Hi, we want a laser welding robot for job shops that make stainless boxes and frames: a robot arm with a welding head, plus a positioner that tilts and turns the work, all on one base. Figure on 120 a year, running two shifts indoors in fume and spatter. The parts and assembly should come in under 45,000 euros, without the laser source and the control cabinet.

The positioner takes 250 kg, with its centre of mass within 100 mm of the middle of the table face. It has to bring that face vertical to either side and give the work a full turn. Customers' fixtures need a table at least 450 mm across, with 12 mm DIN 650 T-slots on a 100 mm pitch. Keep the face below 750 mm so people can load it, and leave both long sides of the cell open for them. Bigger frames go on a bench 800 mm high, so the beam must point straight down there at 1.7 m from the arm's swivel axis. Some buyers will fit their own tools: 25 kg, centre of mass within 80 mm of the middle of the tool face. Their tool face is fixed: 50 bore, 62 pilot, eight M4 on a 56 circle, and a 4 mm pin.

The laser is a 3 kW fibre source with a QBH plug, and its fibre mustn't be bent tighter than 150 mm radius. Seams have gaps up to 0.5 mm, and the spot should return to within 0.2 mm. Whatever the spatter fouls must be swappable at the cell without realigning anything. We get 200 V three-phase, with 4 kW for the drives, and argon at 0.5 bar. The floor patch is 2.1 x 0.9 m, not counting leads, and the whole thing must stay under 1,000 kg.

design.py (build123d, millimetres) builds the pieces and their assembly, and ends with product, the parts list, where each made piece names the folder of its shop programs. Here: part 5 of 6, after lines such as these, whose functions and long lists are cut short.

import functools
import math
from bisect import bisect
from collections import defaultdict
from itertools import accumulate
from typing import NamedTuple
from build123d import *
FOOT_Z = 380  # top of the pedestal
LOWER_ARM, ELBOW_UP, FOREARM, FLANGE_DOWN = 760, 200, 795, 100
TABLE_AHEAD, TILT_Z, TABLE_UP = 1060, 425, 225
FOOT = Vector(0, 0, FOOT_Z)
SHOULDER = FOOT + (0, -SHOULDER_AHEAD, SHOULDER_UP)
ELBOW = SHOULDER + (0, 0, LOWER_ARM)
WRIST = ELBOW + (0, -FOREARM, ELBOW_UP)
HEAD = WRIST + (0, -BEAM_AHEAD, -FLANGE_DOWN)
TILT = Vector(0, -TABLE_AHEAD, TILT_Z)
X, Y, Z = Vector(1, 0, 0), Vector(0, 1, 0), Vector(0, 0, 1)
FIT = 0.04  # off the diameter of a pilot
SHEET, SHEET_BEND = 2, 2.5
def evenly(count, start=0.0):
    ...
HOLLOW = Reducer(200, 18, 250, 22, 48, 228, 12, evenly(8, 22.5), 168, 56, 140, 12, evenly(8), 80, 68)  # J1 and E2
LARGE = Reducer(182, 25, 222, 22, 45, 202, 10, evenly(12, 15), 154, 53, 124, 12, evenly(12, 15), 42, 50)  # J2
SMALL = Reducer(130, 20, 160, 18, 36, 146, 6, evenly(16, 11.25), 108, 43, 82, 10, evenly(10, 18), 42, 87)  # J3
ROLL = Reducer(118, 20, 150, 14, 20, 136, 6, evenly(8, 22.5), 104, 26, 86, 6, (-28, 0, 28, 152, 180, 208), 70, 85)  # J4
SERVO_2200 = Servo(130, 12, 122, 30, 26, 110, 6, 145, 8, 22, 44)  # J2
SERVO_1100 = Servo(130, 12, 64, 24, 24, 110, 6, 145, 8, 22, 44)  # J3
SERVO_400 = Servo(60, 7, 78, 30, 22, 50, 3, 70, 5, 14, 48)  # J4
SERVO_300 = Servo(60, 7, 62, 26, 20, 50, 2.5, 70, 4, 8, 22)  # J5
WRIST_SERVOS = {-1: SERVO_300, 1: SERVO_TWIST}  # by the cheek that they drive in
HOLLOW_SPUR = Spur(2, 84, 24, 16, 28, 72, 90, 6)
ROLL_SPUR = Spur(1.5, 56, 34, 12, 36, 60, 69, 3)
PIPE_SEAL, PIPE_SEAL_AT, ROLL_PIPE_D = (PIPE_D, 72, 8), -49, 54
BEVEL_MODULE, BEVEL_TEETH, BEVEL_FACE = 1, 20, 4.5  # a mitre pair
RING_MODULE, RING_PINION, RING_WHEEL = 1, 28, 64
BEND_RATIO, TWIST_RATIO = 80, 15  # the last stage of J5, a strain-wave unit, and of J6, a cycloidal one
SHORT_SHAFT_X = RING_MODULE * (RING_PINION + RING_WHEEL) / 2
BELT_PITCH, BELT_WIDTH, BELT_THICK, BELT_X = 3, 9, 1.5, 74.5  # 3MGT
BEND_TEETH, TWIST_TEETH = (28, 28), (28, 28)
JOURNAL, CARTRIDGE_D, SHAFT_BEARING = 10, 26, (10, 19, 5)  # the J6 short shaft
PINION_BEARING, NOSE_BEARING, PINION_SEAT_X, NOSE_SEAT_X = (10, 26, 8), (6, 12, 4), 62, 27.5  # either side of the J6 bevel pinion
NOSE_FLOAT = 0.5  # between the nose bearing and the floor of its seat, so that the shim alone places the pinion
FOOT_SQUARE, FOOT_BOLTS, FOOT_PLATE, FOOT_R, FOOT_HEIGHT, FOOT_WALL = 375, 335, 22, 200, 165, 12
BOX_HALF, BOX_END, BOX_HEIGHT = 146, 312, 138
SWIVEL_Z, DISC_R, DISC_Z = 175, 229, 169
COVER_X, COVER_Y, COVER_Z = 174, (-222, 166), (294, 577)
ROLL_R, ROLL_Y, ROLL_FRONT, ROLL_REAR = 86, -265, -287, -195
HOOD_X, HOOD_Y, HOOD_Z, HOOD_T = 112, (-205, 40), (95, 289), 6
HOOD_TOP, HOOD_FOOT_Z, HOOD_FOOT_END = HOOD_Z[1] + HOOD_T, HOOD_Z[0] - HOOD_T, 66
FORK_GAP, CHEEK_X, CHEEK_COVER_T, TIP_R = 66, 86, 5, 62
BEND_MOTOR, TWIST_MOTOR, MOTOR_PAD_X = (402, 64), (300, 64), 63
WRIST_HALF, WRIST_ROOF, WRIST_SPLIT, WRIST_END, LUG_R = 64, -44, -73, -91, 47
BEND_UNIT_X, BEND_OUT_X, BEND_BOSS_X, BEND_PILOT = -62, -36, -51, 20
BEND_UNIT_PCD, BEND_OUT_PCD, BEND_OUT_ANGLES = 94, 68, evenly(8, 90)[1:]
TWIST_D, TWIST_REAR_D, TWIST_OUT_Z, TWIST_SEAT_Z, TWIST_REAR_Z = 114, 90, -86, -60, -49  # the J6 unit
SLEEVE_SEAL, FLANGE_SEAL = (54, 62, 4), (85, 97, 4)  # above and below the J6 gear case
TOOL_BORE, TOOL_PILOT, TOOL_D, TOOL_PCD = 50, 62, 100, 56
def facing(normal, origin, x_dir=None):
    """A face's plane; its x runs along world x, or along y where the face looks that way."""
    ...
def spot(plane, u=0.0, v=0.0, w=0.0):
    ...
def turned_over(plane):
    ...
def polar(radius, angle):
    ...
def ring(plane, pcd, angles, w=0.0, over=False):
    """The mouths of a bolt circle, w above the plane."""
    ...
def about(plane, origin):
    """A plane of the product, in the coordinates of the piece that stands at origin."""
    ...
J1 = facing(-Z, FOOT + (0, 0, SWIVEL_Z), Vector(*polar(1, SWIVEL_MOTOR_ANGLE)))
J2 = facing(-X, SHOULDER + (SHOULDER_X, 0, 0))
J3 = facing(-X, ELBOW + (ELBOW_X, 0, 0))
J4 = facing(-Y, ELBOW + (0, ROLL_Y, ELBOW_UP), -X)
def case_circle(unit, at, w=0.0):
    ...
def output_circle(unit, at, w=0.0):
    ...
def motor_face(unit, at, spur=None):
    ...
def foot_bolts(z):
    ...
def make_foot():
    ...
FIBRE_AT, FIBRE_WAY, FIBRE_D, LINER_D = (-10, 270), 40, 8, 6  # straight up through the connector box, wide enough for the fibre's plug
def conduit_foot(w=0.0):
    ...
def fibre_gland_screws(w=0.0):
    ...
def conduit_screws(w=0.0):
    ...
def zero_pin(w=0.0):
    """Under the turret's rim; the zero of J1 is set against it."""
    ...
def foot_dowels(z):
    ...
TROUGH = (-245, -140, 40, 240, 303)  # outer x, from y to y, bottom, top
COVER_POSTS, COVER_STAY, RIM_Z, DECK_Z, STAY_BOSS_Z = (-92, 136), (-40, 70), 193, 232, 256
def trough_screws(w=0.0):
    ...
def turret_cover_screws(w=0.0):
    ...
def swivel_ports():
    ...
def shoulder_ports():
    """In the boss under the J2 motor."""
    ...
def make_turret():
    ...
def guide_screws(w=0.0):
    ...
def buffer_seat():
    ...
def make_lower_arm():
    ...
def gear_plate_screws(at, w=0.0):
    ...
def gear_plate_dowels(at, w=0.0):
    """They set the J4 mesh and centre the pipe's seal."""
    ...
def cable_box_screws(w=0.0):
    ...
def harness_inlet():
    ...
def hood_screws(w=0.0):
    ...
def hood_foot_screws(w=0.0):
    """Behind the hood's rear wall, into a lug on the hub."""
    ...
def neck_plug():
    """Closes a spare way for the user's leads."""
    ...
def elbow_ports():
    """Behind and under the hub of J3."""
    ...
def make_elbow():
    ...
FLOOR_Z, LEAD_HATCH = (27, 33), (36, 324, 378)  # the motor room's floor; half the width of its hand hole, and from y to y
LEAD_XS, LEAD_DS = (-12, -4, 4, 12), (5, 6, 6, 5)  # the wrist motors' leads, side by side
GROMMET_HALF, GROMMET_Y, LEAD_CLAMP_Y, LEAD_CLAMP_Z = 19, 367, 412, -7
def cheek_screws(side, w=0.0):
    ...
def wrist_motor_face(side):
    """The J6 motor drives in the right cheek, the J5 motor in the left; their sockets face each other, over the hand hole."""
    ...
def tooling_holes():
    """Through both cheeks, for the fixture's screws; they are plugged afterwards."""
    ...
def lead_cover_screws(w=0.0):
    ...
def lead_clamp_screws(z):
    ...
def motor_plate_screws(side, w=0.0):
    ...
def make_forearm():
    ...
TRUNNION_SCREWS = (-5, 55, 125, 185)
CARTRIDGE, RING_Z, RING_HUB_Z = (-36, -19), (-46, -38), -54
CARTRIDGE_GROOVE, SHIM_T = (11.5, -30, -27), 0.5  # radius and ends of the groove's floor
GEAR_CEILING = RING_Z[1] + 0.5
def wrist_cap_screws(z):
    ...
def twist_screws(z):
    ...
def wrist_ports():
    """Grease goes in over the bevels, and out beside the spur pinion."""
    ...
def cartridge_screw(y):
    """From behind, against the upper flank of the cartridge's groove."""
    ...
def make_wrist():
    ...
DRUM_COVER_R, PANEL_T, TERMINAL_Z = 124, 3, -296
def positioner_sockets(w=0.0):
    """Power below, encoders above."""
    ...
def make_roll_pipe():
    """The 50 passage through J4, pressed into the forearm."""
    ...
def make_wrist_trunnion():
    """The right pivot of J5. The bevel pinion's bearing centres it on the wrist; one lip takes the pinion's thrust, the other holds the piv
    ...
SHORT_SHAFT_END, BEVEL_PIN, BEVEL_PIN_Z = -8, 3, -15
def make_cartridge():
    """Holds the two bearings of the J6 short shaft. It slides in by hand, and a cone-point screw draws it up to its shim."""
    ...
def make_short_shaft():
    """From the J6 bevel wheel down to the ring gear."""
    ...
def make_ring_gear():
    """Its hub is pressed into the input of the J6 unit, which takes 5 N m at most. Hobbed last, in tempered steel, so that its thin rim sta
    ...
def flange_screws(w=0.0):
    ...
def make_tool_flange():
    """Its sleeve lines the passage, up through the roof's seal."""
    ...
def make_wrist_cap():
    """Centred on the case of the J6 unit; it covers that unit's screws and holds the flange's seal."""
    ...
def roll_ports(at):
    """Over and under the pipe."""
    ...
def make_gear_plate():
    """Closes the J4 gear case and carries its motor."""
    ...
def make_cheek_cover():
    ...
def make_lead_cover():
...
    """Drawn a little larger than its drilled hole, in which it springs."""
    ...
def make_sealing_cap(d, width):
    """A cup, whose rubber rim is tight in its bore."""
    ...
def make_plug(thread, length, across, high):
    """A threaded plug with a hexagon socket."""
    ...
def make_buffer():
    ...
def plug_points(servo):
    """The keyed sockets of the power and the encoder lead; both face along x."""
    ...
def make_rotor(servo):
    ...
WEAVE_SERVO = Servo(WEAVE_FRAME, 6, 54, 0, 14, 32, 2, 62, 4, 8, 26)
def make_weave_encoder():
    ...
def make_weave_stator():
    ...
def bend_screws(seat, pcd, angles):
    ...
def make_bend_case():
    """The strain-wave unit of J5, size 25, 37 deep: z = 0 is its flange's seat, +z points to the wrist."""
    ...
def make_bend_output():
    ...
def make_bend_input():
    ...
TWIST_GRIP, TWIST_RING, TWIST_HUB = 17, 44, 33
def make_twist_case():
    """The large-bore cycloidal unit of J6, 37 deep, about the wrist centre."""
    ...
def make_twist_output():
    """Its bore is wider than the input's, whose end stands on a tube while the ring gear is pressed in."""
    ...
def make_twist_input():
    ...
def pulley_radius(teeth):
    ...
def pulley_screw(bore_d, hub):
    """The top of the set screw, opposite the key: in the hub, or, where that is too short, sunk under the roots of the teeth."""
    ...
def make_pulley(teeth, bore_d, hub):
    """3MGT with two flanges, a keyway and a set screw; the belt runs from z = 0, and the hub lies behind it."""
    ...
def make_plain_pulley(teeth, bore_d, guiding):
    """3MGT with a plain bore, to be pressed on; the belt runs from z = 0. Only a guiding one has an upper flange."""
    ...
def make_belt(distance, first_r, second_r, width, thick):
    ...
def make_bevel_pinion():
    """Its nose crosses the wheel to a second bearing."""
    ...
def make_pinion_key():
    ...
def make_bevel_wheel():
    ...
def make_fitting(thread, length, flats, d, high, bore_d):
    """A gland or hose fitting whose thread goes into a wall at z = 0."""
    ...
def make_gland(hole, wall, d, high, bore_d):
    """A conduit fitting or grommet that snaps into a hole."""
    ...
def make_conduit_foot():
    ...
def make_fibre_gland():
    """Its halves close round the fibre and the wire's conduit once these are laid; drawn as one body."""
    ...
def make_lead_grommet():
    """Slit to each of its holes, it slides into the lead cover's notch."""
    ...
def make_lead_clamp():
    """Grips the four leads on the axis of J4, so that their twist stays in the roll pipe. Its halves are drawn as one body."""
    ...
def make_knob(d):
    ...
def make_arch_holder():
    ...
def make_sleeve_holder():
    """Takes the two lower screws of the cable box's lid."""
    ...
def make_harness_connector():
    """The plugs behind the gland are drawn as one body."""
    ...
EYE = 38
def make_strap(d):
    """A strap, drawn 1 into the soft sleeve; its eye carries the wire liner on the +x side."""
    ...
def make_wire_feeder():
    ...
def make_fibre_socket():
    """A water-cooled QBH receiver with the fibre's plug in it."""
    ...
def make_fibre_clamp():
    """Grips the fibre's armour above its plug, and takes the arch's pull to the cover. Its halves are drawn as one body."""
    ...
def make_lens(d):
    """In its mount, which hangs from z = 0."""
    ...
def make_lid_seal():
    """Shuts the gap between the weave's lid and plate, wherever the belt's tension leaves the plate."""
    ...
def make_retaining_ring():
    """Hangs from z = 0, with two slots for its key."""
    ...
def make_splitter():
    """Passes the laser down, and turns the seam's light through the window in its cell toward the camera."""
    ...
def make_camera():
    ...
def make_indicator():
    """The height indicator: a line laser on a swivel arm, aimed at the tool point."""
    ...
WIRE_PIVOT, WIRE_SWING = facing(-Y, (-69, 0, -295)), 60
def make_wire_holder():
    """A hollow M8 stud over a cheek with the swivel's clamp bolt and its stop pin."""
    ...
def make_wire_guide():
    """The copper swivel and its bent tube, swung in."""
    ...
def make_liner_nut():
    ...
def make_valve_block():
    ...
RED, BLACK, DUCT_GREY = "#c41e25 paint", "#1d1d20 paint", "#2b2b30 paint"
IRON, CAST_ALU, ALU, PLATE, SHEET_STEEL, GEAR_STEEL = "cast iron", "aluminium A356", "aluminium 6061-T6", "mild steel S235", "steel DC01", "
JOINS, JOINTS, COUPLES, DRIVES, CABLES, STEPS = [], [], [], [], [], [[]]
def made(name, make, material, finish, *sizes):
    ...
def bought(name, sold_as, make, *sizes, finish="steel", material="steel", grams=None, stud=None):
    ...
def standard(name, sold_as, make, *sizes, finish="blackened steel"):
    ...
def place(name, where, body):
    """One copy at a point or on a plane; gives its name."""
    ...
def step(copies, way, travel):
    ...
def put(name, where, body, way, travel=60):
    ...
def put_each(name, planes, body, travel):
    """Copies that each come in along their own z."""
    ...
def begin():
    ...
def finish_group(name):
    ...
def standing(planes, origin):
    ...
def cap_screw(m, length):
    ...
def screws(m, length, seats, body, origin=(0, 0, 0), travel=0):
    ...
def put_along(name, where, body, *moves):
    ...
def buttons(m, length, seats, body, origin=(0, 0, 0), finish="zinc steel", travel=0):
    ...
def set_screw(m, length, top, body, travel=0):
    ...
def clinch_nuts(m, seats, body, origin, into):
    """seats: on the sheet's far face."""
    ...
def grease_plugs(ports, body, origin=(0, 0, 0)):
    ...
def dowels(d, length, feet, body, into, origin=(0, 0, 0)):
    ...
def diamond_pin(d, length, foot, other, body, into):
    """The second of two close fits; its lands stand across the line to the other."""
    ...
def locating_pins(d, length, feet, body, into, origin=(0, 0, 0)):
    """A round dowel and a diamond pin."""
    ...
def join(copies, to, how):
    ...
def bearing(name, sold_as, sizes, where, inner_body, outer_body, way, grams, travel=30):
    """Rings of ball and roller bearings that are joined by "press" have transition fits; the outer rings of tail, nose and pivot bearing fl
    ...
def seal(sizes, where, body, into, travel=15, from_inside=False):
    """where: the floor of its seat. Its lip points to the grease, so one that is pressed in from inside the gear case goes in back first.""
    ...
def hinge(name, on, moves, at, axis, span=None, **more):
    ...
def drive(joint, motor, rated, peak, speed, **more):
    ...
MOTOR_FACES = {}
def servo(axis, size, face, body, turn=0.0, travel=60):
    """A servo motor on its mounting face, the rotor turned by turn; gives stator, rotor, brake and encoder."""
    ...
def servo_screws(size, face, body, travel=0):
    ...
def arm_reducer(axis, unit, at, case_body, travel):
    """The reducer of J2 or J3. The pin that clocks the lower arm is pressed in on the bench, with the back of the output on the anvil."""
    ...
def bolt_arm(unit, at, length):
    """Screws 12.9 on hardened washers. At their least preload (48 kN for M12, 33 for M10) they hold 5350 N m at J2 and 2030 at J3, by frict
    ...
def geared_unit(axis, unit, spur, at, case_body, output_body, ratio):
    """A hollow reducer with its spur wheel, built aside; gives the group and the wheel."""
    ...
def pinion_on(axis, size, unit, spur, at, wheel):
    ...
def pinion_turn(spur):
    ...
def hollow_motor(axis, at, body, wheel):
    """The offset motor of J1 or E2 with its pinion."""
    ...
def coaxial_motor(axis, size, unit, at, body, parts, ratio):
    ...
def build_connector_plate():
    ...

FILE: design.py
def build_swivel():
    begin()
    turret = put(made("Turret", make_turret, IRON, RED), FOOT, "turret", Z)
    seal(PIPE_SEAL, J1.offset(PIPE_SEAL_AT - 8), "turret", turret, 70, from_inside=True)
    group, wheel = geared_unit("J1", HOLLOW, HOLLOW_SPUR, J1, "turret", "base", 36.75)
    step([group], -Z, 120)
    screws(12, 40, case_circle(HOLLOW, J1, HOLLOW.flange_t), "turret")
    foot = put(made("Foot", make_foot, IRON, RED), FOOT, "base", -Z)
    dowels(10, 20, [zero_pin(-8)], "base", foot, FOOT)
    screws(12, 40, output_circle(HOLLOW, J1, 20), "base")
    swivel = finish_group("swivel")
    locating_pins(12, 50, foot_dowels(-28), "base", "Pedestal top-1", FOOT)
    step([swivel], Z, 60)
    for seat in standing(foot_bolts(FOOT_PLATE), FOOT):
        put_along(cap_screw(16, 50), seat, "base", 52 * Z, seat.origin.X * X)
    build_connector_plate()
    put(bought("Conduit foot", "split flanged conduit fitting 42", make_conduit_foot, finish="black plastic", material="PA6"), about(conduit_foot(), -FOOT), "base", Z)
    screws(5, 12, conduit_screws(5), "base", FOOT, 40)
    put(bought("Fibre gland", f"split cable entry {FIBRE_WAY} with strain relief, inserts {FIBRE_D} and {LINER_D}", make_fibre_gland, finish="black plastic", material="PA6"), FOOT, "base", -Z, 30)
    screws(5, 16, fibre_gland_screws(8), "base", FOOT)
    grease_plugs(swivel_ports() + shoulder_ports(), "turret", FOOT)
    drive("J1", hollow_motor("J1", J1, "turret", wheel), 980, 2400, 210)
    hinge("J1", "base", "turret", FOOT, Z, [-180, 180])


def build_shoulder():
    unit = arm_reducer("J2", LARGE, J2, "turret", 120)
    screws(10, 35, case_circle(LARGE, J2, LARGE.flange_t), "turret")
    drive("J2", coaxial_motor("J2", SERVO_2200, LARGE, J2, "turret", unit, 119), 1370, 3060, 210)
    put(made("Trough lid", make_trough_lid, SHEET_STEEL, RED), FOOT, "turret", Z, 20)
    buttons(5, 10, trough_screws(SHEET), "turret", FOOT)
    for x, y, d in HOSE_GLANDS:
        gland = bought(f"Grommet {d}", f"rubber grommet {d}", make_gland, d + 6, SHEET, d + 14, 10, d, finish="black rubber", material="rubber NBR")
        join(put(gland, facing(Z, FOOT + (x, y, TROUGH[4] + SHEET)), "turret", Z, 20), "Trough lid-1", "snap")
    arm = put(made("Lower arm", make_lower_arm, CAST_ALU, RED), SHOULDER, "lower arm", -X, 100)
    bolt_arm(LARGE, J2, 50)
    hinge("J2", "turret", "lower arm", SHOULDER, X, [-105, 155])
    length = COVER_Z[1] - SHEET - STAY_BOSS_Z - 14
    stay = bought("Cover stay", f"hexagon spacer 13 x {length}, M8 inside and outside", make_stay, length, finish="zinc steel")
    put(standard("Nut M8", "ISO4032 M8", make_nut, 8, finish="zinc steel"), FOOT + (*COVER_STAY, STAY_BOSS_Z), "turret", Z, 10)  # locks the stay at the cover's height
    put(stay, FOOT + (*COVER_STAY, COVER_Z[1] - SHEET), "turret", Z, 30)
    begin()
    cover = put(made("Turret cover", make_turret_cover, SHEET_STEEL, RED), FOOT, "turret", Z)
    join(put(made("Turret cover side", make_turret_cover_side, SHEET_STEEL, RED), FOOT, "turret", X), cover, "weld")  # TIG corner seam, ground flush
    step([finish_group("turret cover")], X, 260)
    buttons(6, 10, turret_cover_screws(SHEET), "turret", FOOT)
    buttons(8, 16, [facing(Z, (*COVER_STAY, COVER_Z[1]))], "turret", FOOT)
    gland = bought("Conduit gland", "split snap-in conduit fitting 42", make_gland, CONDUIT_D + 6, SHEET, 64, 42, CONDUIT_D, finish="black plastic", material="PA6")
    join(put(gland, facing(Z, FOOT + (*CONDUIT_AT, COVER_Z[1])), "turret", Z, 20), cover, "snap")
    return arm


def build_elbow(arm):
    begin()
    put(made("Elbow housing", make_elbow, CAST_ALU, RED), ELBOW, "elbow", X)
    grease_plugs(elbow_ports(), "elbow", ELBOW)
    put_each(bought("Neck plug", "blanking plug M16", make_plug, 16, 12, 30, 16, finish="black plastic", material="PA6", stud=(16, 12)), standing([neck_plug()], ELBOW), "elbow", 20)
    unit = arm_reducer("J3", SMALL, J3, "elbow", 140)
    screws(6, 30, case_circle(SMALL, J3, SMALL.flange_t), "elbow")
    step([finish_group("elbow")], X, 60)
    bolt_arm(SMALL, J3, 45)
    cap = bought("Sealing cap", "sealing cap EC 25x7 NBR", make_sealing_cap, 25, 7, finish="black rubber", material="rubber NBR")
    join(put_each(cap, [at.offset(size.out_z + 18) for size, at in ((LARGE, J2), (SMALL, J3))], "lower arm", 50), arm, "press")
    drive("J3", coaxial_motor("J3", SERVO_1100, SMALL, J3, "elbow", unit, 119), 545, 1400, 265)
    put_each(bought("Buffer", "rubber buffer 15 x 24 with stud M6", make_buffer, finish="black rubber", material="steel", grams=12, stud=(6, 8)), standing([buffer_seat()], SHOULDER), "lower arm", 12)
    hinge("J3", "lower arm", "elbow", ELBOW, -X, [-86, 160])
    begin()
    guide = put(made("Harness guide", make_harness_guide, SHEET_STEEL, RED), SHOULDER, "lower arm", -X)
    clinch_nuts(4, guard_screws(-PANEL_T), "lower arm", SHOULDER, guide)
    step([finish_group("harness guide")], -X, 60)
    buttons(5, 10, guide_screws(PANEL_T), "lower arm", SHOULDER)
    put(made("Hose guard", make_hose_guard, SHEET_STEEL, RED), SHOULDER, "lower arm", -X)
    buttons(4, 8, guard_screws(SHEET), "lower arm", SHOULDER, "blackened steel")


def build_roll():
    group, wheel = geared_unit("J4", ROLL, ROLL_SPUR, J4, "elbow", "forearm", 50)
    step([group], -Y, 100)
    screws(6, 25, case_circle(ROLL, J4, ROLL.flange_t), "elbow")
    begin()
    forearm = put(made("Forearm", make_forearm, CAST_ALU, RED), WRIST, "forearm", -Y)
    grease_plugs(tooling_holes(), "forearm", WRIST)
    join(put(made("Roll pipe", make_roll_pipe, PLATE, "zinc steel"), J4, "forearm", Y), forearm, "press")
    step([finish_group("forearm")], -Y, 160)
    screws(6, 30, output_circle(ROLL, J4, 22), "forearm")
    locating_pins(6, 20, gear_plate_dowels(J4, -10), "elbow", "Elbow housing-1")
    begin()
    plate, face = put(made("Gear plate", make_gear_plate, ALU, RED), ELBOW, "elbow", Y), motor_face(ROLL, J4, ROLL_SPUR)
    seal((ROLL_PIPE_D, 66, 7), turned_over(J4.offset(7 - ROLL.motor)), "elbow", plate)
    grease_plugs(roll_ports(J4), "elbow")
    motor = servo("J4", SERVO_400, face, "elbow", pinion_turn(ROLL_SPUR))
    servo_screws(SERVO_400, face, "elbow")
    pinion_on("J4", SERVO_400, ROLL, ROLL_SPUR, J4, wheel)
    step([finish_group("J4 motor")], Y, 80)
    screws(6, 25, gear_plate_screws(J4, ROLL.motor + ROLL_Y - ROLL_REAR), "elbow")
    drive("J4", motor, 70, 190, 420)
    hinge("J4", "elbow", "forearm", J4.origin, -Y, [-200, 200])
    put(bought("Harness connector", "harness connector M25x1.5 with the keyed plugs of the upper arm's four motors, 40 A for J3, 10 A for the others", make_harness_connector, finish="black plastic", material="PA6", stud=(25, 13)),
        about(harness_inlet(), -ELBOW), "elbow", -Z, 100)
    put(made("Cable box lid", make_cable_box_lid, SHEET_STEEL, RED), ELBOW, "elbow", -X)
    put(bought("Sleeve holder", "conduit holder 44 with foot", make_sleeve_holder, finish="black plastic", material="PA6"), ELBOW, "elbow", -X)
    buttons(5, 10, cable_box_screws(SHEET)[1::2], "elbow", ELBOW)
    buttons(5, 16, cable_box_screws(SHEET + 5)[::2], "elbow", ELBOW)
    return forearm


def belt_drive(axis, side, teeth, shaft_body, bore_d, hub):
    """A wrist motor on its plate, and the belt from it to a shaft on the J5 axis."""
    face, way = about(wrist_motor_face(side), -WRIST), X * side
    toward = (face.origin - WRIST) - X * side * MOTOR_PAD_X
    track = Plane(WRIST + way * BELT_X, toward, way)

    def pulley(name, count, bore_d, hub, seat, body):
        sold_as = f"timing pulley 3MGT, {count} teeth, bore {bore_d} with keyway"
        begin()
        copy = put(bought(f"{axis} {name} pulley", sold_as, make_pulley, count, bore_d, hub, finish="aluminium", material="aluminium"), seat, body, way, 30)
        set_screw(3, 4, Plane(Location(seat) * Location(pulley_screw(bore_d, hub))), body, pulley_radius(count) - bore_d / 2 + 4)
        step([finish_group(f"{axis} {name} pulley")], way, 30)
        return copy

    begin()
    motor = servo(axis, WRIST_SERVOS[side], face, "forearm")
    put(made("Motor plate", make_motor_plate, SHEET_STEEL, "zinc steel"), face, "forearm", way)
    screws(4, 10, ring(face, SERVO_300.pcd, evenly(4, 45), PANEL_T), "forearm")
    small = pulley("motor", teeth[0], SERVO_300.shaft, 6, face.offset(BELT_X - MOTOR_PAD_X), f"{axis} rotor")
    step([finish_group(f"{axis} motor")], way, 160)
    screws(4, 10, motor_plate_screws(side, PANEL_T), "forearm", WRIST)
    large = pulley("driven", teeth[1], bore_d, hub, keyed_seat(side), shaft_body)
    length = 3 * round((2 * toward.length + sum(teeth) * BELT_PITCH / 2 + (pulley_radius(teeth[1]) - pulley_radius(teeth[0])) ** 2 / toward.length) / 3)
    belt = place(bought(f"{axis} belt", f"timing belt {length}-3MGT-9", make_belt, round(toward.length, 2), pulley_radius(teeth[1]), pulley_radius(teeth[0]), BELT_WIDTH, BELT_THICK,
                        finish="black rubber", material="rubber CR"), track, "forearm")
    STEPS[-1].append({"put": [belt], "in_place": "wound"})  # an endless belt, looped on while the motor's plate is slack
    COUPLES.append({"follows": f"{axis} rotor", "drive": shaft_body, "between": [small, large], "belt": belt})
    return motor


def keyed_seat(side):
    """A driven pulley's place: its key points forward, so that its set screw is reached along the cheek."""
    return facing(X * side, WRIST + X * side * BELT_X, pinion_key_way() if side > 0 else -Y)


def pinion_key_way():
    phase = 180 / RING_PINION - 180 / BEVEL_TEETH  # a tooth in a gap of the wheel
    return (-Z).rotate(Axis.X, phase - 90)

def build_wrist(forearm):
    shaft_at = WRIST + X * SHORT_SHAFT_X
    begin()
    wrist = put(made("Wrist body", make_wrist, CAST_ALU, RED), WRIST, "wrist", Z)
    begin()
    shaft = put(made("Short shaft", make_short_shaft, GEAR_STEEL, "steel"), Pos(shaft_at) * Rot(0, 0, 180 / RING_PINION), "J6 shaft", Z)  # it stands on its pinion, on the anvil
    press_on = lambda z: bearing("Shaft bearing", "ball bearing 6800-C3 10x19x5", SHAFT_BEARING, facing(Z, shaft_at + Z * z), "J6 shaft", "wrist", Z, 5.3, 35)[0]
    lower = press_on(CARTRIDGE[0])
    put(made("Cartridge", make_cartridge, "steel C45", "steel"), shaft_at, "wrist", Z, 35)
    upper = press_on(CARTRIDGE[1] - SHAFT_BEARING[2])
    shim = bought("Shim", f"shim ring 10x12.6x{SHIM_T}, from a set in steps of 0.02", make_ring, JOURNAL + 0.1, 12.6, SHIM_T)
    put(shim, shaft_at + Z * CARTRIDGE[1], "J6 shaft", Z, 15)  # takes up the shaft's end play under the pinned wheel
    bevel_seat, teeth = facing(-Z, shaft_at, Vector(*polar(1, 180 / RING_PINION))), f"{BEVEL_TEETH} teeth, module {BEVEL_MODULE}, case-hardened and lapped as a pair"  # the shop has no bevel generator
    bevel = put(bought("Bevel wheel", f"spiral bevel wheel, {teeth}", make_bevel_wheel), bevel_seat, "J6 shaft", Z, 20)
    pin = bought("Spring pin", f"slotted spring pin ISO 8752, {BEVEL_PIN} x 16", make_spring_pin, BEVEL_PIN, 16, finish="blackened steel")
    pin = put(pin, facing(bevel_seat.x_dir, shaft_at + Z * BEVEL_PIN_Z - bevel_seat.x_dir * 8, Z), "J6 shaft", bevel_seat.x_dir, 18)
    put(bought("Cartridge shim", f"shim ring 22x25.9x{SHIM_T}, from a set in steps of 0.02", make_ring, 22, CARTRIDGE_D - 0.1, SHIM_T), shaft_at + Z * CARTRIDGE[1], "wrist", Z, 20)  # sets the wheel's mounting distance
    step([finish_group("short shaft")], -Z, 90)
    cone = bought("Cone screw", "set screw with cone point ISO 4027 M5x12, coated with sealant", make_cone_screw, 5, 12, finish="blackened steel", stud=(5, 10))
    put(cone, about(cartridge_screw(CARTRIDGE_GROOVE[0] + CONE_TIP + 12), -WRIST), "wrist", Y, 45)
    join(pin, shaft, "press")
    join([lower, upper], shaft, "press")
    seal(SLEEVE_SEAL, facing(-Z, WRIST + Z * (GEAR_CEILING + SLEEVE_SEAL[2])), "wrist", wrist, 50, from_inside=True)
    begin()
    sold_as = f"large-bore cycloidal reducer, {TWIST_RATIO}:1, 50 N m rated, 100 peak, to 3000 rpm, with crossed roller bearing"
    twist = [place(bought(f"Twist reducer {word}", sold_as, make, grams=grams), WRIST, body)
             for word, make, grams, body in (("case", make_twist_case, 850, "wrist"), ("output", make_twist_output, 520, "head"), ("input", make_twist_input, 150, "J6 wheel"))]
    step(twist, -Z, 40)
    gear = put(made("Ring gear", make_ring_gear, "alloy steel 42CrMo4", "steel"), WRIST, "J6 wheel", Z, 20)
    join(gear, twist[2], "press")
    step([finish_group("J6 reducer")], -Z, 60)
    screws(4, 25, twist_screws(TWIST_SEAT_Z - TWIST_GRIP), "wrist", WRIST, 40)
    begin()
    cap = put(made("Wrist cap", make_wrist_cap, ALU, RED), WRIST, "wrist", Z)
    seal(FLANGE_SEAL, facing(-Z, WRIST + Z * (WRIST_END + FLANGE_SEAL[2])), "wrist", cap)
    step([finish_group("wrist cap")], -Z, 40)  # on liquid gasket
    screws(6, 20, wrist_cap_screws(WRIST_END + 7), "wrist", WRIST)
    begin()
    flange = put(made("Tool flange", make_tool_flange, "alloy steel 42CrMo4", "blackened steel"), WRIST, "head", -Z)
    diamond_pin(4, 12, facing(-Z, WRIST + (0, -TOOL_PCD / 2, 6 - FLANGE_DOWN)), WRIST, "head", flange)
    step([finish_group("tool flange")], -Z, 80)
    screws(4, 12, flange_screws(4.5), "head", WRIST, 20)
    grease_plugs(wrist_ports(), "wrist", WRIST)
    step([finish_group("wrist")], -Y, 160)

    seat, sold_as = facing(X, WRIST + X * BEND_UNIT_X, -Y), f"strain wave reducer size 25, {BEND_RATIO}:1, 63 N m rated, 137 peak, to 5600 rpm, with crossed roller bearing"
    unit = [place(bought(f"Bend reducer {word}", sold_as, make, grams=grams), seat, body)
            for word, make, grams, body in (("case", make_bend_case, 380, "forearm"), ("output", make_bend_output, 775, "wrist"), ("input", make_bend_input, 45, "J5 input"))]
    step(unit, -X, 70)
    screws(4, 16, bend_screws(seat, BEND_UNIT_PCD, evenly(8, 22.5)), "forearm", travel=40)
    screws(4, 40, bend_screws(seat, BEND_OUT_PCD, BEND_OUT_ANGLES), "wrist", travel=60)
    begin()
    seat, apex = facing(X, WRIST + X * WRIST_HALF), facing(X, shaft_at, pinion_key_way())
    trunnion = put(made("Wrist trunnion", make_wrist_trunnion, "steel C45", "steel"), seat, "wrist", X)
    races = bearing("Pinion bearing", "ball bearing 6000-2RS 10x26x8", PINION_BEARING, seat.offset(PINION_SEAT_X - WRIST_HALF), "J6 input", "wrist", -X, 19)
    put(shim, seat.offset(PINION_SEAT_X - WRIST_HALF - SHIM_T), "J6 input", -X, 10)  # sets the pinion's mounting distance, and with the cartridge's shim the backlash
    pinion = put(bought("Bevel pinion", f"spiral bevel pinion with shank, {teeth}", make_bevel_pinion), apex, "J6 input", -X, 40)
    nose = bearing("Nose bearing", "ball bearing MR126-2Z 6x12x4", NOSE_BEARING, facing(X, WRIST + X * (NOSE_SEAT_X + NOSE_FLOAT)), "J6 input", "wrist", -X, 1.7, 10)  # it passes over the wheel and slides into its seat
    key = put(bought("Pinion key", "parallel key DIN 6885, 3x3x10", make_pinion_key), apex, "J6 input", apex.x_dir, 5)
    inner, outer = bearing("Pivot bearing", "ball bearing 6709-2RS 45x55x6", (45, 55, 6), seat.offset(FORK_GAP - WRIST_HALF), "wrist", "forearm", -X, 27, 45)
    put(bought("Pivot spacer", "spacer ring 45x48x2", make_ring, 45.1, 47.8, FORK_GAP - WRIST_HALF), seat, "wrist", -X, 45)
    step([finish_group("trunnion")], X, 60)
    join([inner, races[1]], trunnion, "press")
    join([races[0], nose[0], key], pinion, "press")
    join(outer, forearm, "press")
    screws(3, 10, ring(seat, 35, TRUNNION_SCREWS, 4.5), "wrist")

    hinge("J5", "forearm", "wrist", WRIST, -X, [-60, 240])
    hinge("J6", "wrist", "head", WRIST, Z, [-455, 455])
    hinge("J5 input", "forearm", "J5 input", WRIST, -X)
    hinge("J6 wheel", "wrist", "J6 wheel", WRIST, Z)
    hinge("J6 shaft", "wrist", "J6 shaft", shaft_at, Z)
    hinge("J6 input", "wrist", "J6 input", WRIST, X)  # J5 turns it against its belt too, and the controller makes up for that; the couple leaves it out
    COUPLES.extend([{"follows": "J5 input", "drive": "J5", "ratio": -BEND_RATIO, "between": [unit[2], unit[1]], "unit": True},
                    {"follows": "J6 wheel", "drive": "J6", "ratio": -TWIST_RATIO, "between": [twist[2], twist[1]], "unit": True},
                    {"follows": "J6 shaft", "drive": "J6 wheel", "ratio": -RING_WHEEL / RING_PINION, "between": [shaft, gear]},
                    {"follows": "J6 input", "drive": "J6 shaft", "ratio": 1, "between": [pinion, bevel]}])
    drive("J5", belt_drive("J5", -1, BEND_TEETH, "J5 input", 8, 0.5), 52, 96, 420)
    drive("J6", belt_drive("J6", 1, TWIST_TEETH, "J6 input", 10, 3.5), 32, 64, 885, **{"with": "J5"})  # 34.3:1 in all; at top speed the spurs run 7.4 m/s, the bevels 5.3; these carry 2.2 N m at the peak
    put(bought("Lead clamp", "split cable clamp with rubber liner, for 4 leads of 5 to 6", make_lead_clamp, finish="black plastic", material="PA6"), WRIST, "forearm", -Z, 90)  # once the motors are plugged
    screws(4, 40, lead_clamp_screws(LEAD_CLAMP_Z), "forearm", WRIST, 90)
    begin()
    put(made("Lead cover", make_lead_cover, "aluminium 5052-H32", RED), WRIST, "forearm", -Z)
    put(bought("Lead grommet", "slit edge grommet for 4 leads of 5 to 6", make_lead_grommet, finish="black rubber", material="rubber NBR"), WRIST, "forearm", Y, 35)
    step([finish_group("lead cover")], -Z, 90)
    buttons(4, 8, lead_cover_screws(SHEET), "forearm", WRIST, travel=90)
    for side in (-1, 1):
        put(made("Cheek cover", make_cheek_cover, "aluminium 5052-H32", RED), WRIST + X * (CHEEK_X if side > 0 else -CHEEK_X - CHEEK_COVER_T), "forearm", X * side)
        buttons(4, 12, cheek_screws(side, CHEEK_COVER_T), "forearm", WRIST, "blackened steel")


def optic(name, sold_as, make, sizes, z, body, way):
    return put(bought(name, f"{sold_as}, fused silica, coated for 1070 nm", make, *sizes, finish="clear", material="glass"), HEAD + Z * z, body, way, 70)


def build_head():
    alloy = "#b4b5b2 anodised aluminium"
    begin()
    body = put(made("Head body", make_head_body, ALU, alloy), HEAD, "head", Z)
    track = facing(Z, HEAD + Z * WEAVE_BELT_Z, Y)

    def pulley(name, k, where, on, shaft):
        sold_as = f"timing pulley 3MGT, {WEAVE_TEETH[k]} teeth, bore {WEAVE_BORES[k]} H7"
        join(copy := put(bought(name, sold_as, make_plain_pulley, WEAVE_TEETH[k], WEAVE_BORES[k], not k, finish="aluminium", material="aluminium"), where, on, -Z, 40), shaft, "press")
        return copy

    begin()
    cell = put(made("Weave cell", make_weave_cell, ALU, "black anodised aluminium"), HEAD, "weave", Z)
    large = pulley("Cell pulley", 1, track, "weave", cell)
    put(made("Bearing retainer", make_bearing_retainer, "stainless steel 304", "stainless steel"), HEAD, "head", -Z, 40)  # captive between pulley and bearings
    races = [bearing("Weave bearing", "ball bearing 6808-2RZ-C3 40x52x7, with gap seals", (40, 52, 7), facing(Z, HEAD + Z * (WEAVE_FLOOR - z)), "weave", "head", -Z, 33, 40) for z in (7, 14)]
    join(optic("Weave wedge", "wedge window 32, 0.5 degrees", make_ring, (0, 32 - FIT, 4), -30, "weave", Z), cell, "glue")  # drawn without its angle
    step([finish_group("weave cell")], Z, 70)  # the bare body is warmed to 80 C, so the bearings drop in with no force through their balls
    screws(3, 10, on_head(RETAINER_SCREWS, WEAVE_FLOOR + RETAINER_T), "head", HEAD, 40)
    join([inner for inner, _ in races], cell, "press")
    join([outer for _, outer in races], body, "press")
    begin()
    optics = put(made("Optics block", make_optics_block, ALU, alloy), HEAD, "head", Z)
    for feet in (on_head(BLOCK_DOWELS, BODY_BOTTOM - 6), on_head(HOLDER_DOWELS, BLOCK_BOTTOM + 6, -Z)):
        locating_pins(HEAD_DOWEL, 12, feet, "head", optics, HEAD)
    optic("Beam splitter", "dichroic beam splitter in its cell", make_splitter, (), SPLITTER_SEAT, "head", Z)
    optic("Focus lens", f"focus lens f {FOCAL_LENGTH} in a mount of 42", make_lens, (42,), FOCUS_SEAT, "head", -Z)
    for mouth in standing(optics_clamps(), HEAD):
        set_screw(4, 12, mouth.offset(-2 - FIT / 2), "head")
    step([finish_group("optics")], -Z, 30)
    screws(5, 30, on_head(BLOCK_SCREWS, -53), "head", HEAD)
    put(bought("Port cap", "screw cap M20 for the viewing port", make_plug, 20, 10, 42, 14, finish="stainless steel", stud=(20, 10)), facing(-Y, HEAD + (0, -BLOCK_HALF, PORT_Z)), "head", -Y)
    begin()
    put(made("Camera housing", make_camera_housing, ALU, alloy), HEAD, "head", Z)
    put(bought("Camera", "seam camera 12 V 2 W with lens", make_camera, finish="black paint", material="aluminium", grams=90), HEAD, "head", Z)
    screws(3, 10, on_head(CAMERA_FEET, CAMERA_SEAT, -Z), "head", HEAD, 30)
    step([finish_group("camera")], -Z, 60)
    screws(5, 70, on_head(CAMERA_SCREWS, -13), "head", HEAD)
    put_each(bought("Lead gland", "cable gland M10", make_fitting, 10, 8, 14, 12, 16, 8, finish="nickel", material="brass", stud=(10, 8)),
             [facing(X, HEAD + (BODY_HALF, *LEAD_GLAND)), facing(-X, HEAD + (-42, *CAMERA_GLAND))], "head", 20)
    screws(4, 8, [*spare_screws(), block_front_screw()], "head", HEAD)
    put(bought("Gas valve", "2/2 solenoid valve 24 V 2 W for shield gas, shut without current", make_valve_block, finish="aluminium", material="aluminium", grams=80), HEAD, "head", -Z)
    screws(4, 55, on_head(VALVE_SCREWS, VALVE_Z[0], -Z), "head", HEAD)
    begin()
    put(made("Weave plate", make_weave_plate, ALU, alloy), HEAD, "head", Z)
    put(made("Motor stand", make_motor_stand, ALU, alloy), HEAD, "head", Z)
    screws(4, 12, on_head(STAND_SCREWS, BODY_TOP, -Z), "head", HEAD)
    screws(4, 8, [stand_screw()], "head", HEAD)
    begin()
    face, sold_as = facing(-Z, HEAD + (0, WEAVE_MOTOR_Y, STAND_TOP)), "brushless servo motor 24 V 60 W, 0.19 N m, with batteryless multi-turn absolute encoder"
    motor = [place(bought("Weave motor stator", sold_as, make_weave_stator, finish="black paint", grams=420), face, "head"),
             place(bought("Weave motor rotor", sold_as, make_rotor, WEAVE_SERVO, grams=140), face, "weave rotor"),
             place(bought("Weave motor encoder", sold_as, make_weave_encoder, finish="black paint", grams=60), face, "head")]
    step(motor, Z, 30)
    begin()
    spindle = put(made("Weave spindle", make_weave_spindle, "steel C45", "steel"), HEAD + Y * WEAVE_MOTOR_Y, "weave rotor", -Z)
    small = pulley("Weave pulley", 0, spot(track, WEAVE_MOTOR_Y), "weave rotor", spindle)
    step([finish_group("weave spindle")], -Z, 40)
    set_screw(4, 5, facing(X, HEAD + (MOTOR_FLAT + 5, WEAVE_MOTOR_Y, SPINDLE_SCREW_Z)), "weave rotor")
    step([finish_group("weave motor")], Z, 90)
    screws(4, 12, on_head(WEAVE_SCREWS, STAND_TOP + WEAVE_SERVO.flange), "head", HEAD)
    step([finish_group("weave drive")], Z, 50)
    belt = place(bought("Weave belt", "timing belt 276-3MGT-9", make_belt, WEAVE_MOTOR_Y, *map(pulley_radius, WEAVE_TEETH[::-1]), BELT_WIDTH, BELT_THICK, finish="black rubber", material="rubber CR"), track, "head")
    STEPS[-1].append({"put": [belt], "in_place": "wound"})  # it comes in hanging on the motor's pulley, slips over the cell in the open, and is tensioned by the plate
    screws(5, 16, on_head(WEAVE_PLATE_SCREWS, LID_TOP), "head", HEAD)
    locating_pins(HEAD_DOWEL, 20, on_head(LID_DOWELS, BODY_TOP - 10), "head", body, HEAD)  # they enter the lid before the collimator enters the cell
    begin()
    lid = put(made("Weave lid", make_weave_lid, ALU, alloy), HEAD, "head", Z)
    join(put(bought("Lid seal", f"self-adhesive sponge strip {LID_T} x {LID_SEAL_T}", make_lid_seal, finish="black rubber", material="foam EPDM"), HEAD, "head", Y, 10), lid, "glue")
    begin()
    put(made("Collimator", make_collimator, ALU, "#a39f96 anodised aluminium"), HEAD, "head", Z)
    optic("Collimating lens", "collimating lens f 100 in a mount of 38", make_lens, (38,), COLLIMATOR_SEAT, "head", -Z)
    set_screw(4, 12, about(collimator_clamp(), -HEAD).offset(-2 - FIT / 2), "head")
    step([finish_group("collimator")], Z, 30)
    screws(4, 12, on_head(BARREL_SCREWS, BODY_TOP, -Z), "head", HEAD)
    step([finish_group("weave lid")], Z, 50)
    screws(4, 12, on_head(LID_SCREWS, LID_TOP), "head", HEAD)
    put(bought("Fibre socket", "water-cooled QBH fibre receiver 3 kW with interlock contacts", make_fibre_socket, finish="stainless steel", material="aluminium", grams=520), HEAD, "head", Z)
    screws(4, 12, on_head(SOCKET_SCREWS, BARREL_TOP + 5), "head", HEAD)
    put(bought("Fibre clamp", "split strain-relief clamp 20 on its bracket", make_fibre_clamp, finish="black anodised aluminium", material="aluminium"), HEAD, "head", Z, 70)
    put(made("Socket cover", make_socket_cover, "aluminium 5052-H32", "#9c9ea2 paint"), HEAD, "head", -Y, 90)
    buttons(4, 8, socket_cover_screws(SHEET) + fibre_clamp_screws(SHEET), "head", HEAD)
    begin()
    holder = put(made("Glass holder", make_glass_holder, ALU, "#8d8a84 anodised aluminium"), HEAD, "head", Z)
    locating_pins(HEAD_DOWEL, 12, wire_arm_dowels(-6), "head", holder, HEAD)
    step([finish_group("glass holder")], -Z, 30)
    screws(4, 35, on_head(HOLDER_SCREWS, HOLDER_BOTTOM + 5, -Z), "head", HEAD)
    begin()
    put(made("Glass drawer", make_glass_drawer, ALU, "#8d8a84 anodised aluminium"), HEAD, "head", Z)
    put(standard("O-ring", "ORING {}x{}".format(*GLASS_SEAL), make_o_ring, *GLASS_SEAL, finish="black rubber"), HEAD + Z * (GLASS_SEAT - GLASS_GROOVE[1] / 2), "head", Z, 15)  # squeezed by 20%
    optic("Cover glass", f"cover glass {GLASS_D} x {GLASS_T}", make_ring, (0, GLASS_D, GLASS_T), GLASS_SEAT, "head", Z)
    thread, pitch, high = GLASS_RING
    put(bought("Retaining ring", f"optics retaining ring M{thread}x{pitch}", make_retaining_ring, finish="black anodised aluminium", material="aluminium", stud=(thread, high - 0.5, pitch)), HEAD + Z * (GLASS_SEAT + GLASS_T + high), "head", Z, 10)
    step([finish_group("cover glass")], -Y, 70)
    put(bought("Drawer screw", "knurled screw DIN 653 M3x16", make_thumb_screw, 3, 16, finish="stainless steel", stud=(3, 16)), about(drawer_screw(DRAWER_HALF + 16), -HEAD), "head", X, 16)
    put(made("Nozzle", make_nozzle, ALU, "#8f887a anodised aluminium"), HEAD, "head", -Z, 30)
    put(made("Wire arm", make_wire_arm, ALU, alloy), HEAD, "head", -X, 60)
    screws(4, 16, wire_arm_screws(WIRE_ARM_T), "head", HEAD)
    put(made("Nozzle tip", make_nozzle_tip, "copper", "copper"), HEAD, "head", -Z, 30)
    sold_as, pivot = "swing-away guide for 1.2 mm filler wire, with friction clamp", about(WIRE_PIVOT, -HEAD)
    guide = [place(bought("Wire guide holder", sold_as, make_wire_holder, finish="stainless steel"), HEAD, "head"),
             place(bought("Wire guide", sold_as, make_wire_guide, finish="copper", material="copper"), Location(pivot) * Rot(0, 0, -WIRE_SWING) * Location(WIRE_PIVOT).inverse(), "wire guide")]
    step(guide, -Z, 24)
    put(bought("Liner nut", "wire liner coupling nut M8", make_liner_nut, finish="nickel", material="brass"), HEAD + (*WIRE_POST, WIRE_ARM_Z + 10), "head", Z, 12)
    hinge("wire guide", "head", "wire guide", pivot.origin, pivot.z_dir, [0, WIRE_SWING], holds_by=guide)  # at its end the wire points at the tool point
    fitting = bought("Gas fitting", "push-in fitting M6 for 6 mm hose", make_fitting, 6, 6, 10, 9, 14, 4, finish="nickel", material="brass", stud=(6, 6))
    put_each(fitting, standing([gas_inlet(), purge_inlet()], HEAD), "head", 15)
    put_each(bought("Breather", "sintered breather M6", make_fitting, 6, 6, 10, 9, 9, 3, finish="brass", material="brass", stud=(6, 6)), standing([belt_room_vent()], HEAD), "head", 15)
    begin()
    put(made("Indicator bracket", make_indicator_bracket, "aluminium 5052-H32", alloy), HEAD, "head", -X)
    put(bought("Height indicator", "line laser height indicator 5 V 1 W on its swivel arm", make_indicator, finish="#5f5c55 paint", material="aluminium", grams=230), HEAD, "head", -Y)
    screws(4, 8, [turned_over(spot(indicator_face(-PANEL_T), -12, v)) for v in (-20, 20)], "head", HEAD)
    step([finish_group("indicator")], -X, 40)
    screws(4, 8, indicator_screws(PANEL_T), "head", HEAD)
    head = finish_group("head")
    step([head], -Z, 20)
    screws(4, 16, head_tool_screws(9), "head", HEAD, 90)
    hinge("weave", "head", "weave", HEAD, Z)
    hinge("weave rotor", "head", "weave rotor", face.origin, Z)
    COUPLES.append({"follows": "weave rotor", "drive": "weave", "between": [small, large], "belt": belt})
    DRIVES.append({"joint": "weave", "by": motor[:2], "rated": 0.35, "peak": 0.7, "speed": 8600})


def build_hood():
    begin()
    top = put(made("Hood top", make_hood_top, PLATE, RED), ELBOW, "elbow", Z)
    wall = put(made("Hood wall", make_hood_wall, SHEET_STEEL, RED), ELBOW, "elbow", -Z)
    join([wall, put(made("Hood ridge", make_hood_ridge, SHEET_STEEL, RED), ELBOW, "elbow", Z)], top, "weld")  # TIG
    join(put(made("Hood foot", make_hood_foot, PLATE, RED), ELBOW, "elbow", -Z), wall, "weld")  # TIG, in a jig that stands for the elbow's two pads
    put(made("Feeder tray", make_feeder_tray, SHEET_STEEL, "#aab0bc paint"), ELBOW, "elbow", X)
    put(bought("Wire feeder", "filler wire feed unit 24 V 40 W", make_wire_feeder, finish="black paint", material="aluminium", grams=2600), ELBOW, "elbow", X, 90)
    screws(6, 16, feeder_screws(PANEL_T), "elbow", ELBOW)
    inlet = bought("Wire inlet", f"quick coupling M10 for a wire conduit of {LINER_D}", make_fitting, 10, 8, 14, 12, 22, LINER_D, finish="nickel", material="brass", stud=(10, 8))
    put_each(inlet, standing([wire_inlet()], ELBOW), "elbow", 12)
    put(made("Feeder cover", make_feeder_cover, SHEET_STEEL, RED), ELBOW, "elbow", X, 90)
    buttons(5, 10, feeder_cover_screws() + feeder_end_screws(), "elbow", ELBOW)
    put_each(bought("Knob", "star knob 40 M8", make_knob, 40, finish="black plastic", material="PA6", stud=(8, 10)), standing(feeder_knobs(), ELBOW), "elbow", 15)
    put_each(bought("Liner outlet", "wire liner coupling M12", make_fitting, 12, 12, 22, 12, 34, 6, finish="nickel", material="brass", stud=(12, 12)), standing([feeder_outlet()], ELBOW), "elbow", 15)
    put(bought("Arch holder", "ball-joint conduit holder 44", make_arch_holder, finish="black plastic", material="PA6"), ELBOW + (*HOLDER_AT, HOOD_TOP), "elbow", Z)
    screws(5, 10, holder_screws(5), "elbow", ELBOW)
    step([finish_group("hood")], Z, 220)
    buttons(8, 16, hood_screws(HOOD_T) + hood_foot_screws(HOOD_T), "elbow", ELBOW)


# ---------------------------------------------------------------- cables and hoses
# A point of a route is (x, y, z), or (x, y, z, direction) where the cable has to run a given way.
POWER, SIGNAL, FOIL, HOSE, FIBRE = "black rubber", "grey plastic", "aluminium", "blue plastic", "yellow plastic"
FIBRE_BEND = 150  # the least radius of the fibre and of the wire's conduit
BIG_LEAD, J3_LEAD, TRUNK = 14, 11, 15  # with brake pairs: 4 x 4 mm2; 4 x 2.5 mm2; 4 x 2.5 and 12 x 0.75 mm2
UP, DOWN = Z, -Z
CONDUIT_LOOP = [(42, 272, 950, UP), (42, 225, 1068, (0, -1, 1)), (42, 108, 1116, -Y), (42, -6, 1068, (0, -1, -1))]
# Each run of the two sleeves is longer than its joint ever asks, bends included: over J3, 710 for 605 (front) and 725 for 620 (rear); over J2, 485 for 440 and 540 for 490.
# The slack hangs outboard and to the rear, round the joint's axis
GUARD_TOP = (-276, -160, 1345, UP)
FRONT_SLEEVE = [("turret", [(-216, -94, 708, (-0.6, -0.1, 0.8)), (-314, -155, 832)]),
                ("lower arm", [(-326, -181, 933), (-297, -172, 1034), (-276, -160, 1130, UP), GUARD_TOP, (-310, -132, 1442), (-358, -93, 1535), (-364, -112, 1603), (-343, -162, 1648)]),
                ("elbow", [(-215, -349, 1660), (-180, -391, 1756, UP), (-180, -391, 1790, UP)])]
REAR_SLEEVE = [("turret", [(-205, -18, 692, UP), (-337, 20, 899)]),
               ("lower arm", [(-338, 2, 969), (-271, -89, 1077), (-262, -100, 1130, UP), (-262, -100, 1340, UP), (-277, -32, 1513), (-271, -51, 1586), (-249, -106, 1629)]),
               ("elbow", [(-140, -322, 1629), (-128, -391, 1742, UP)])]
ARCH = [("elbow", [(58, -255, 1975, UP), (58, -255, 2140, UP), (56, -262, 2260), (50, -350, 2408), (39, -520, 2462)]),
        ("forearm", [(26, -712, 2446), (14, -885, 2358)]),
        ("head", [(6, -1030, 2212), (0, -1160, 1995, Vector(0, -0.3, -1))])]
ARCH_TIES, ARCH_EYES = (3, 5), {2: (0.7, 0.7, 0.2), 4: (0, 0.1, 1), 6: (-0.9, -0.3, 0.4)}  # places on the arch; the side of each eye


def traced(legs):
    """Body, point and direction of each point of a route; a direction that isn't given halves the bend."""
    stops = [(body, Vector(*p[:3]), p[3:]) for body, points in legs for p in points]
    runs = [(b[1] - a[1]).normalized() for a, b in zip(stops, stops[1:])]
    return [[body, p, (Vector(given[0]) if given else before + after).normalized()] for (body, p, given), before, after in zip(stops, runs[:1] + runs, runs + runs[-1:])]


def cable(d, finish, *legs):
    CABLES.append({"d": d, "finish": finish, "through": traced(legs)})
    return CABLES[-1]["through"]


def arc(start, heading, toward, angles, radius=FIBRE_BEND):
    """Points of a route round a bend that begins at start."""
    start, toward = Vector(start), Vector(toward).normalized()
    return [(*(start + heading * (radius * s) + toward * (radius * (1 - c))), heading * c + toward * s) for c, s in (polar(1, a) for a in angles)]


def plugs(axis, way=None):
    """The ends of a motor's power and encoder lead; way: that of the leads at angled plugs."""
    size, face = MOTOR_FACES[axis]
    return [(*face.from_local_coords(p), way or -face.x_dir) for p in plug_points(size)]


def tie(stop, d):
    """A cable tie round a sleeve at a point of its route, as a round cord."""
    body, point, way = stop
    across = Plane(point, z_dir=way)
    cable(4, "black plastic", (body, [(*spot(across, *polar(d / 2 + 1, a)).origin, across.x_dir.rotate(Axis((0, 0, 0), way), a + 90)) for a in range(0, 361, 60)]))


def strap(stop, d, eye_side):
    """Straps a guide eye to a sleeve at a point of its route; gives the middle of the eye."""
    body, point, way = stop
    where = Plane(point, eye_side - way * eye_side.dot(way), way)
    name = bought(f"Eye strap {d}", f"cable tie for a {d} sleeve with guide eye", make_strap, d, finish="black plastic", material="PA6")
    STEPS[-1].append({"put": [place(name, where, body)], "in_place": "tied"})
    return body, [(*spot(where, (d + EYE) / 2).origin, way)]

def wire_positioner():
    power, encoders = (face.origin + TILT for face in positioner_sockets(PANEL_T - 20))
    for k, (d, finish, socket, x) in enumerate(((BIG_LEAD, POWER, power, -16), (6, SIGNAL, encoders + Y * 8, 4))):
        lane = (-6, 9)[k]
        cable(d, finish, ("base", [(x, socket.Y, socket.Z, -Y), (x, -770, 165, UP), (x, -768, 256), (x / 2, -722, 304, Y), *[(10, -640, 316)][:k], plugs("E1")[k]]))
        cable(d, finish, ("base", [(-x, socket.Y, socket.Z, -Y), (-x, -860, 84, -Y), (-x, -1300, 84, -Y), (lane * 2, -1394, 180, UP), (lane, -1398, 290, UP), (lane, -1426, 380, UP)]),
              ("cradle", [(lane, -1382, 425, Y), (lane, -1290, 425, Y), (-62 + 14 * k, -1228, 392 - 30 * k), plugs("E2")[k]]))
    cable(6, "green plastic", ("base", [(0, -1440, TILT_Z + TERMINAL_Z, Y), (-45, -1330, 84), (-45, -860, 84, Y), (0, power.Y, power.Z - 8, Y)]))


def wire_foot():
    """From the connector plate up through J1."""
    inner, top, middle = BOX_END + PANEL_T - 20, FOOT_Z + SWIVEL_Z + HOLLOW.motor + 8, FOOT_Z + BOX_HEIGHT / 2
    power, signal = HAN_SOCKETS[1][0], HAN_SOCKETS[0][0]

    def through_pipe(d, finish, x, z, lane, *onward):
        cable(d, finish, ("base", [(x, inner, middle + z, -Y), (lane[0] + x / 4, lane[1] + 95, middle + z - 14, -Y), (*lane, FOOT_Z + 122, UP)]), ("turret", [(*lane, top - 18, UP), *onward]))

    through_pipe(BIG_LEAD, POWER, power, 20, (-6, 16), (2, -4, 684), (50, -34, 716), (122, -42, 712), plugs("J1", Y)[0])
    through_pipe(6, SIGNAL, signal, 16, (10, 17), (20, -8, 736), (100, -14, 766), plugs("J1", Y)[1])
    through_pipe(BIG_LEAD, POWER, power, 0, (-6, -16), (-4, -20, 690, UP), (36, -20, 770), (78, -14, 838, UP), plugs("J2")[0])
    through_pipe(6, SIGNAL, signal, 2, (10, -17), (14, -20, 660), (66, -26, 750), (140, -48, 844), plugs("J2")[1])
    gland = FOOT + (*HOSE_GLANDS[1][:2], TROUGH[4])
    for d, finish, x, z, lane, side, crest in ((TRUNK, POWER, power, -22, (16, 0), -7, (-30, -3, 659)), (9, SIGNAL, signal, -14, (-17, 0), 8, (-48, 2, 643))):
        through_pipe(d, finish, x, z, lane, (*crest, -X), (-148, side - 20, 635, -X), (gland.X, gland.Y + side, gland.Z + 9, UP))
    conduit = conduit_foot().origin + FOOT
    lines = [(8, SIGNAL, USER_SOCKET, (-2, 1)), (6, HOSE, GAS_PORT, (0, 12)), (6, HOSE, AIR_PORT, (10, 4)), *((6, HOSE, port, lane) for port, lane in zip(WATER_PORTS, ((-12, -5), (-12, 5))))]
    for d, finish, (x, z), offset in lines:
        lane = conduit + offset
        cable(d, finish, ("base", [(x, BOX_END - 7, FOOT_Z + z, -Y), (lane.X, lane.Y, FOOT_Z + z + BOX_END - 7 - lane.Y, UP), (lane.X, lane.Y, lane.Z + 8, UP)]))
    cable(4, "green plastic", ("base", [(EARTH_STUD[0], BOX_END - 13, FOOT_Z + EARTH_STUD[1], -Y), (-70, 250, 488), (10, 240, 484), (power - 8, inner, middle + 32, Y)]))
    board = FOOT + (BOARD_AT[0], BOX_END - BOARD_GAP - BOARD_T - 7, BOARD_AT[1])
    for z, (u, v) in zip(CELL_ZS, BOARD_PLUGS):
        cable(2, "red plastic", ("base", [(CELL_X - 25, BOX_END - 9, FOOT_Z + z, -X), (CELL_X - 35, BOX_END - 19, FOOT_Z + z, -Y), (board.X + u, 282, board.Z + v + 12, DOWN), (board.X + u, board.Y, board.Z + v, Y)]))
    u, v = BOARD_PLUGS[2]
    cable(3, "red plastic", ("base", [(board.X + u, board.Y, board.Z + v, -Y), (-30, 246, 410), (70, 252, 410), (signal, inner, middle - 24, Y)]))


def wire_upper_arm():
    """From the connectors in the elbow's cable box to the four motors."""
    start = lambda u, v: [(-128 + u, -382, 1825 + v, Y), (-128 + u, -338, 1825 + v, Y)]
    cable(J3_LEAD, POWER, ("elbow", [*start(-3, -6), (-112, -250, 1786), (-52, -110, 1778), (30, -36, 1735), (80, -16, 1680), plugs("J3")[0]]))
    cable(5, POWER, ("elbow", [*start(6, -7), (-98, -256, 1780), (-44, -116, 1770), (26, -42, 1720), (52, -40, 1610), (78, -140, 1556), (126, -118, 1574), (134, -66, 1615), plugs("J3")[1]]))
    cable(6, POWER, ("elbow", [*start(8, -1), (-112, -296, 1796), (-88, -270, 1774), plugs("J4")[0]]))
    cable(5, SIGNAL, ("elbow", [*start(1, -1), (-114, -270, 1806), (-86, -216, 1790), plugs("J4")[1]]))
    leads = (("J6", 1), ("J5", 0), ("J6", 0), ("J5", 1))
    for (axis, k), (u, v), lane, x in zip(leads, ((-8, 2), (-4, 8), (2, 8), (8, 5)), ((-6, -5), (-6, 5), (6, 5), (6, -5)), LEAD_XS):
        z, clamp, grommet = WRIST.Z + lane[1], WRIST + (x, LEAD_CLAMP_Y, 0), WRIST + (x, GROMMET_Y, FLOOR_Z[0])
        cable((6, 5)[k], (POWER, SIGNAL)[k], ("elbow", [*start(u, v), (-122 + u, -284 + v, 1866), (-66, -262 - u, 1893 + v / 2), (lane[0] - 8, -268, z + 20), (lane[0], -322, z, -Y)]),
              ("forearm", [(lane[0], -460, z, -Y), (*(clamp + 9 * Y), -Y), (*(clamp - 22 * Y), -Y), (*(grommet - 4 * Z), UP), (*(grommet + 2 * Z), UP), plugs(axis, UP if axis == "J5" else Vector(0, -1, 0.6))[k]]))
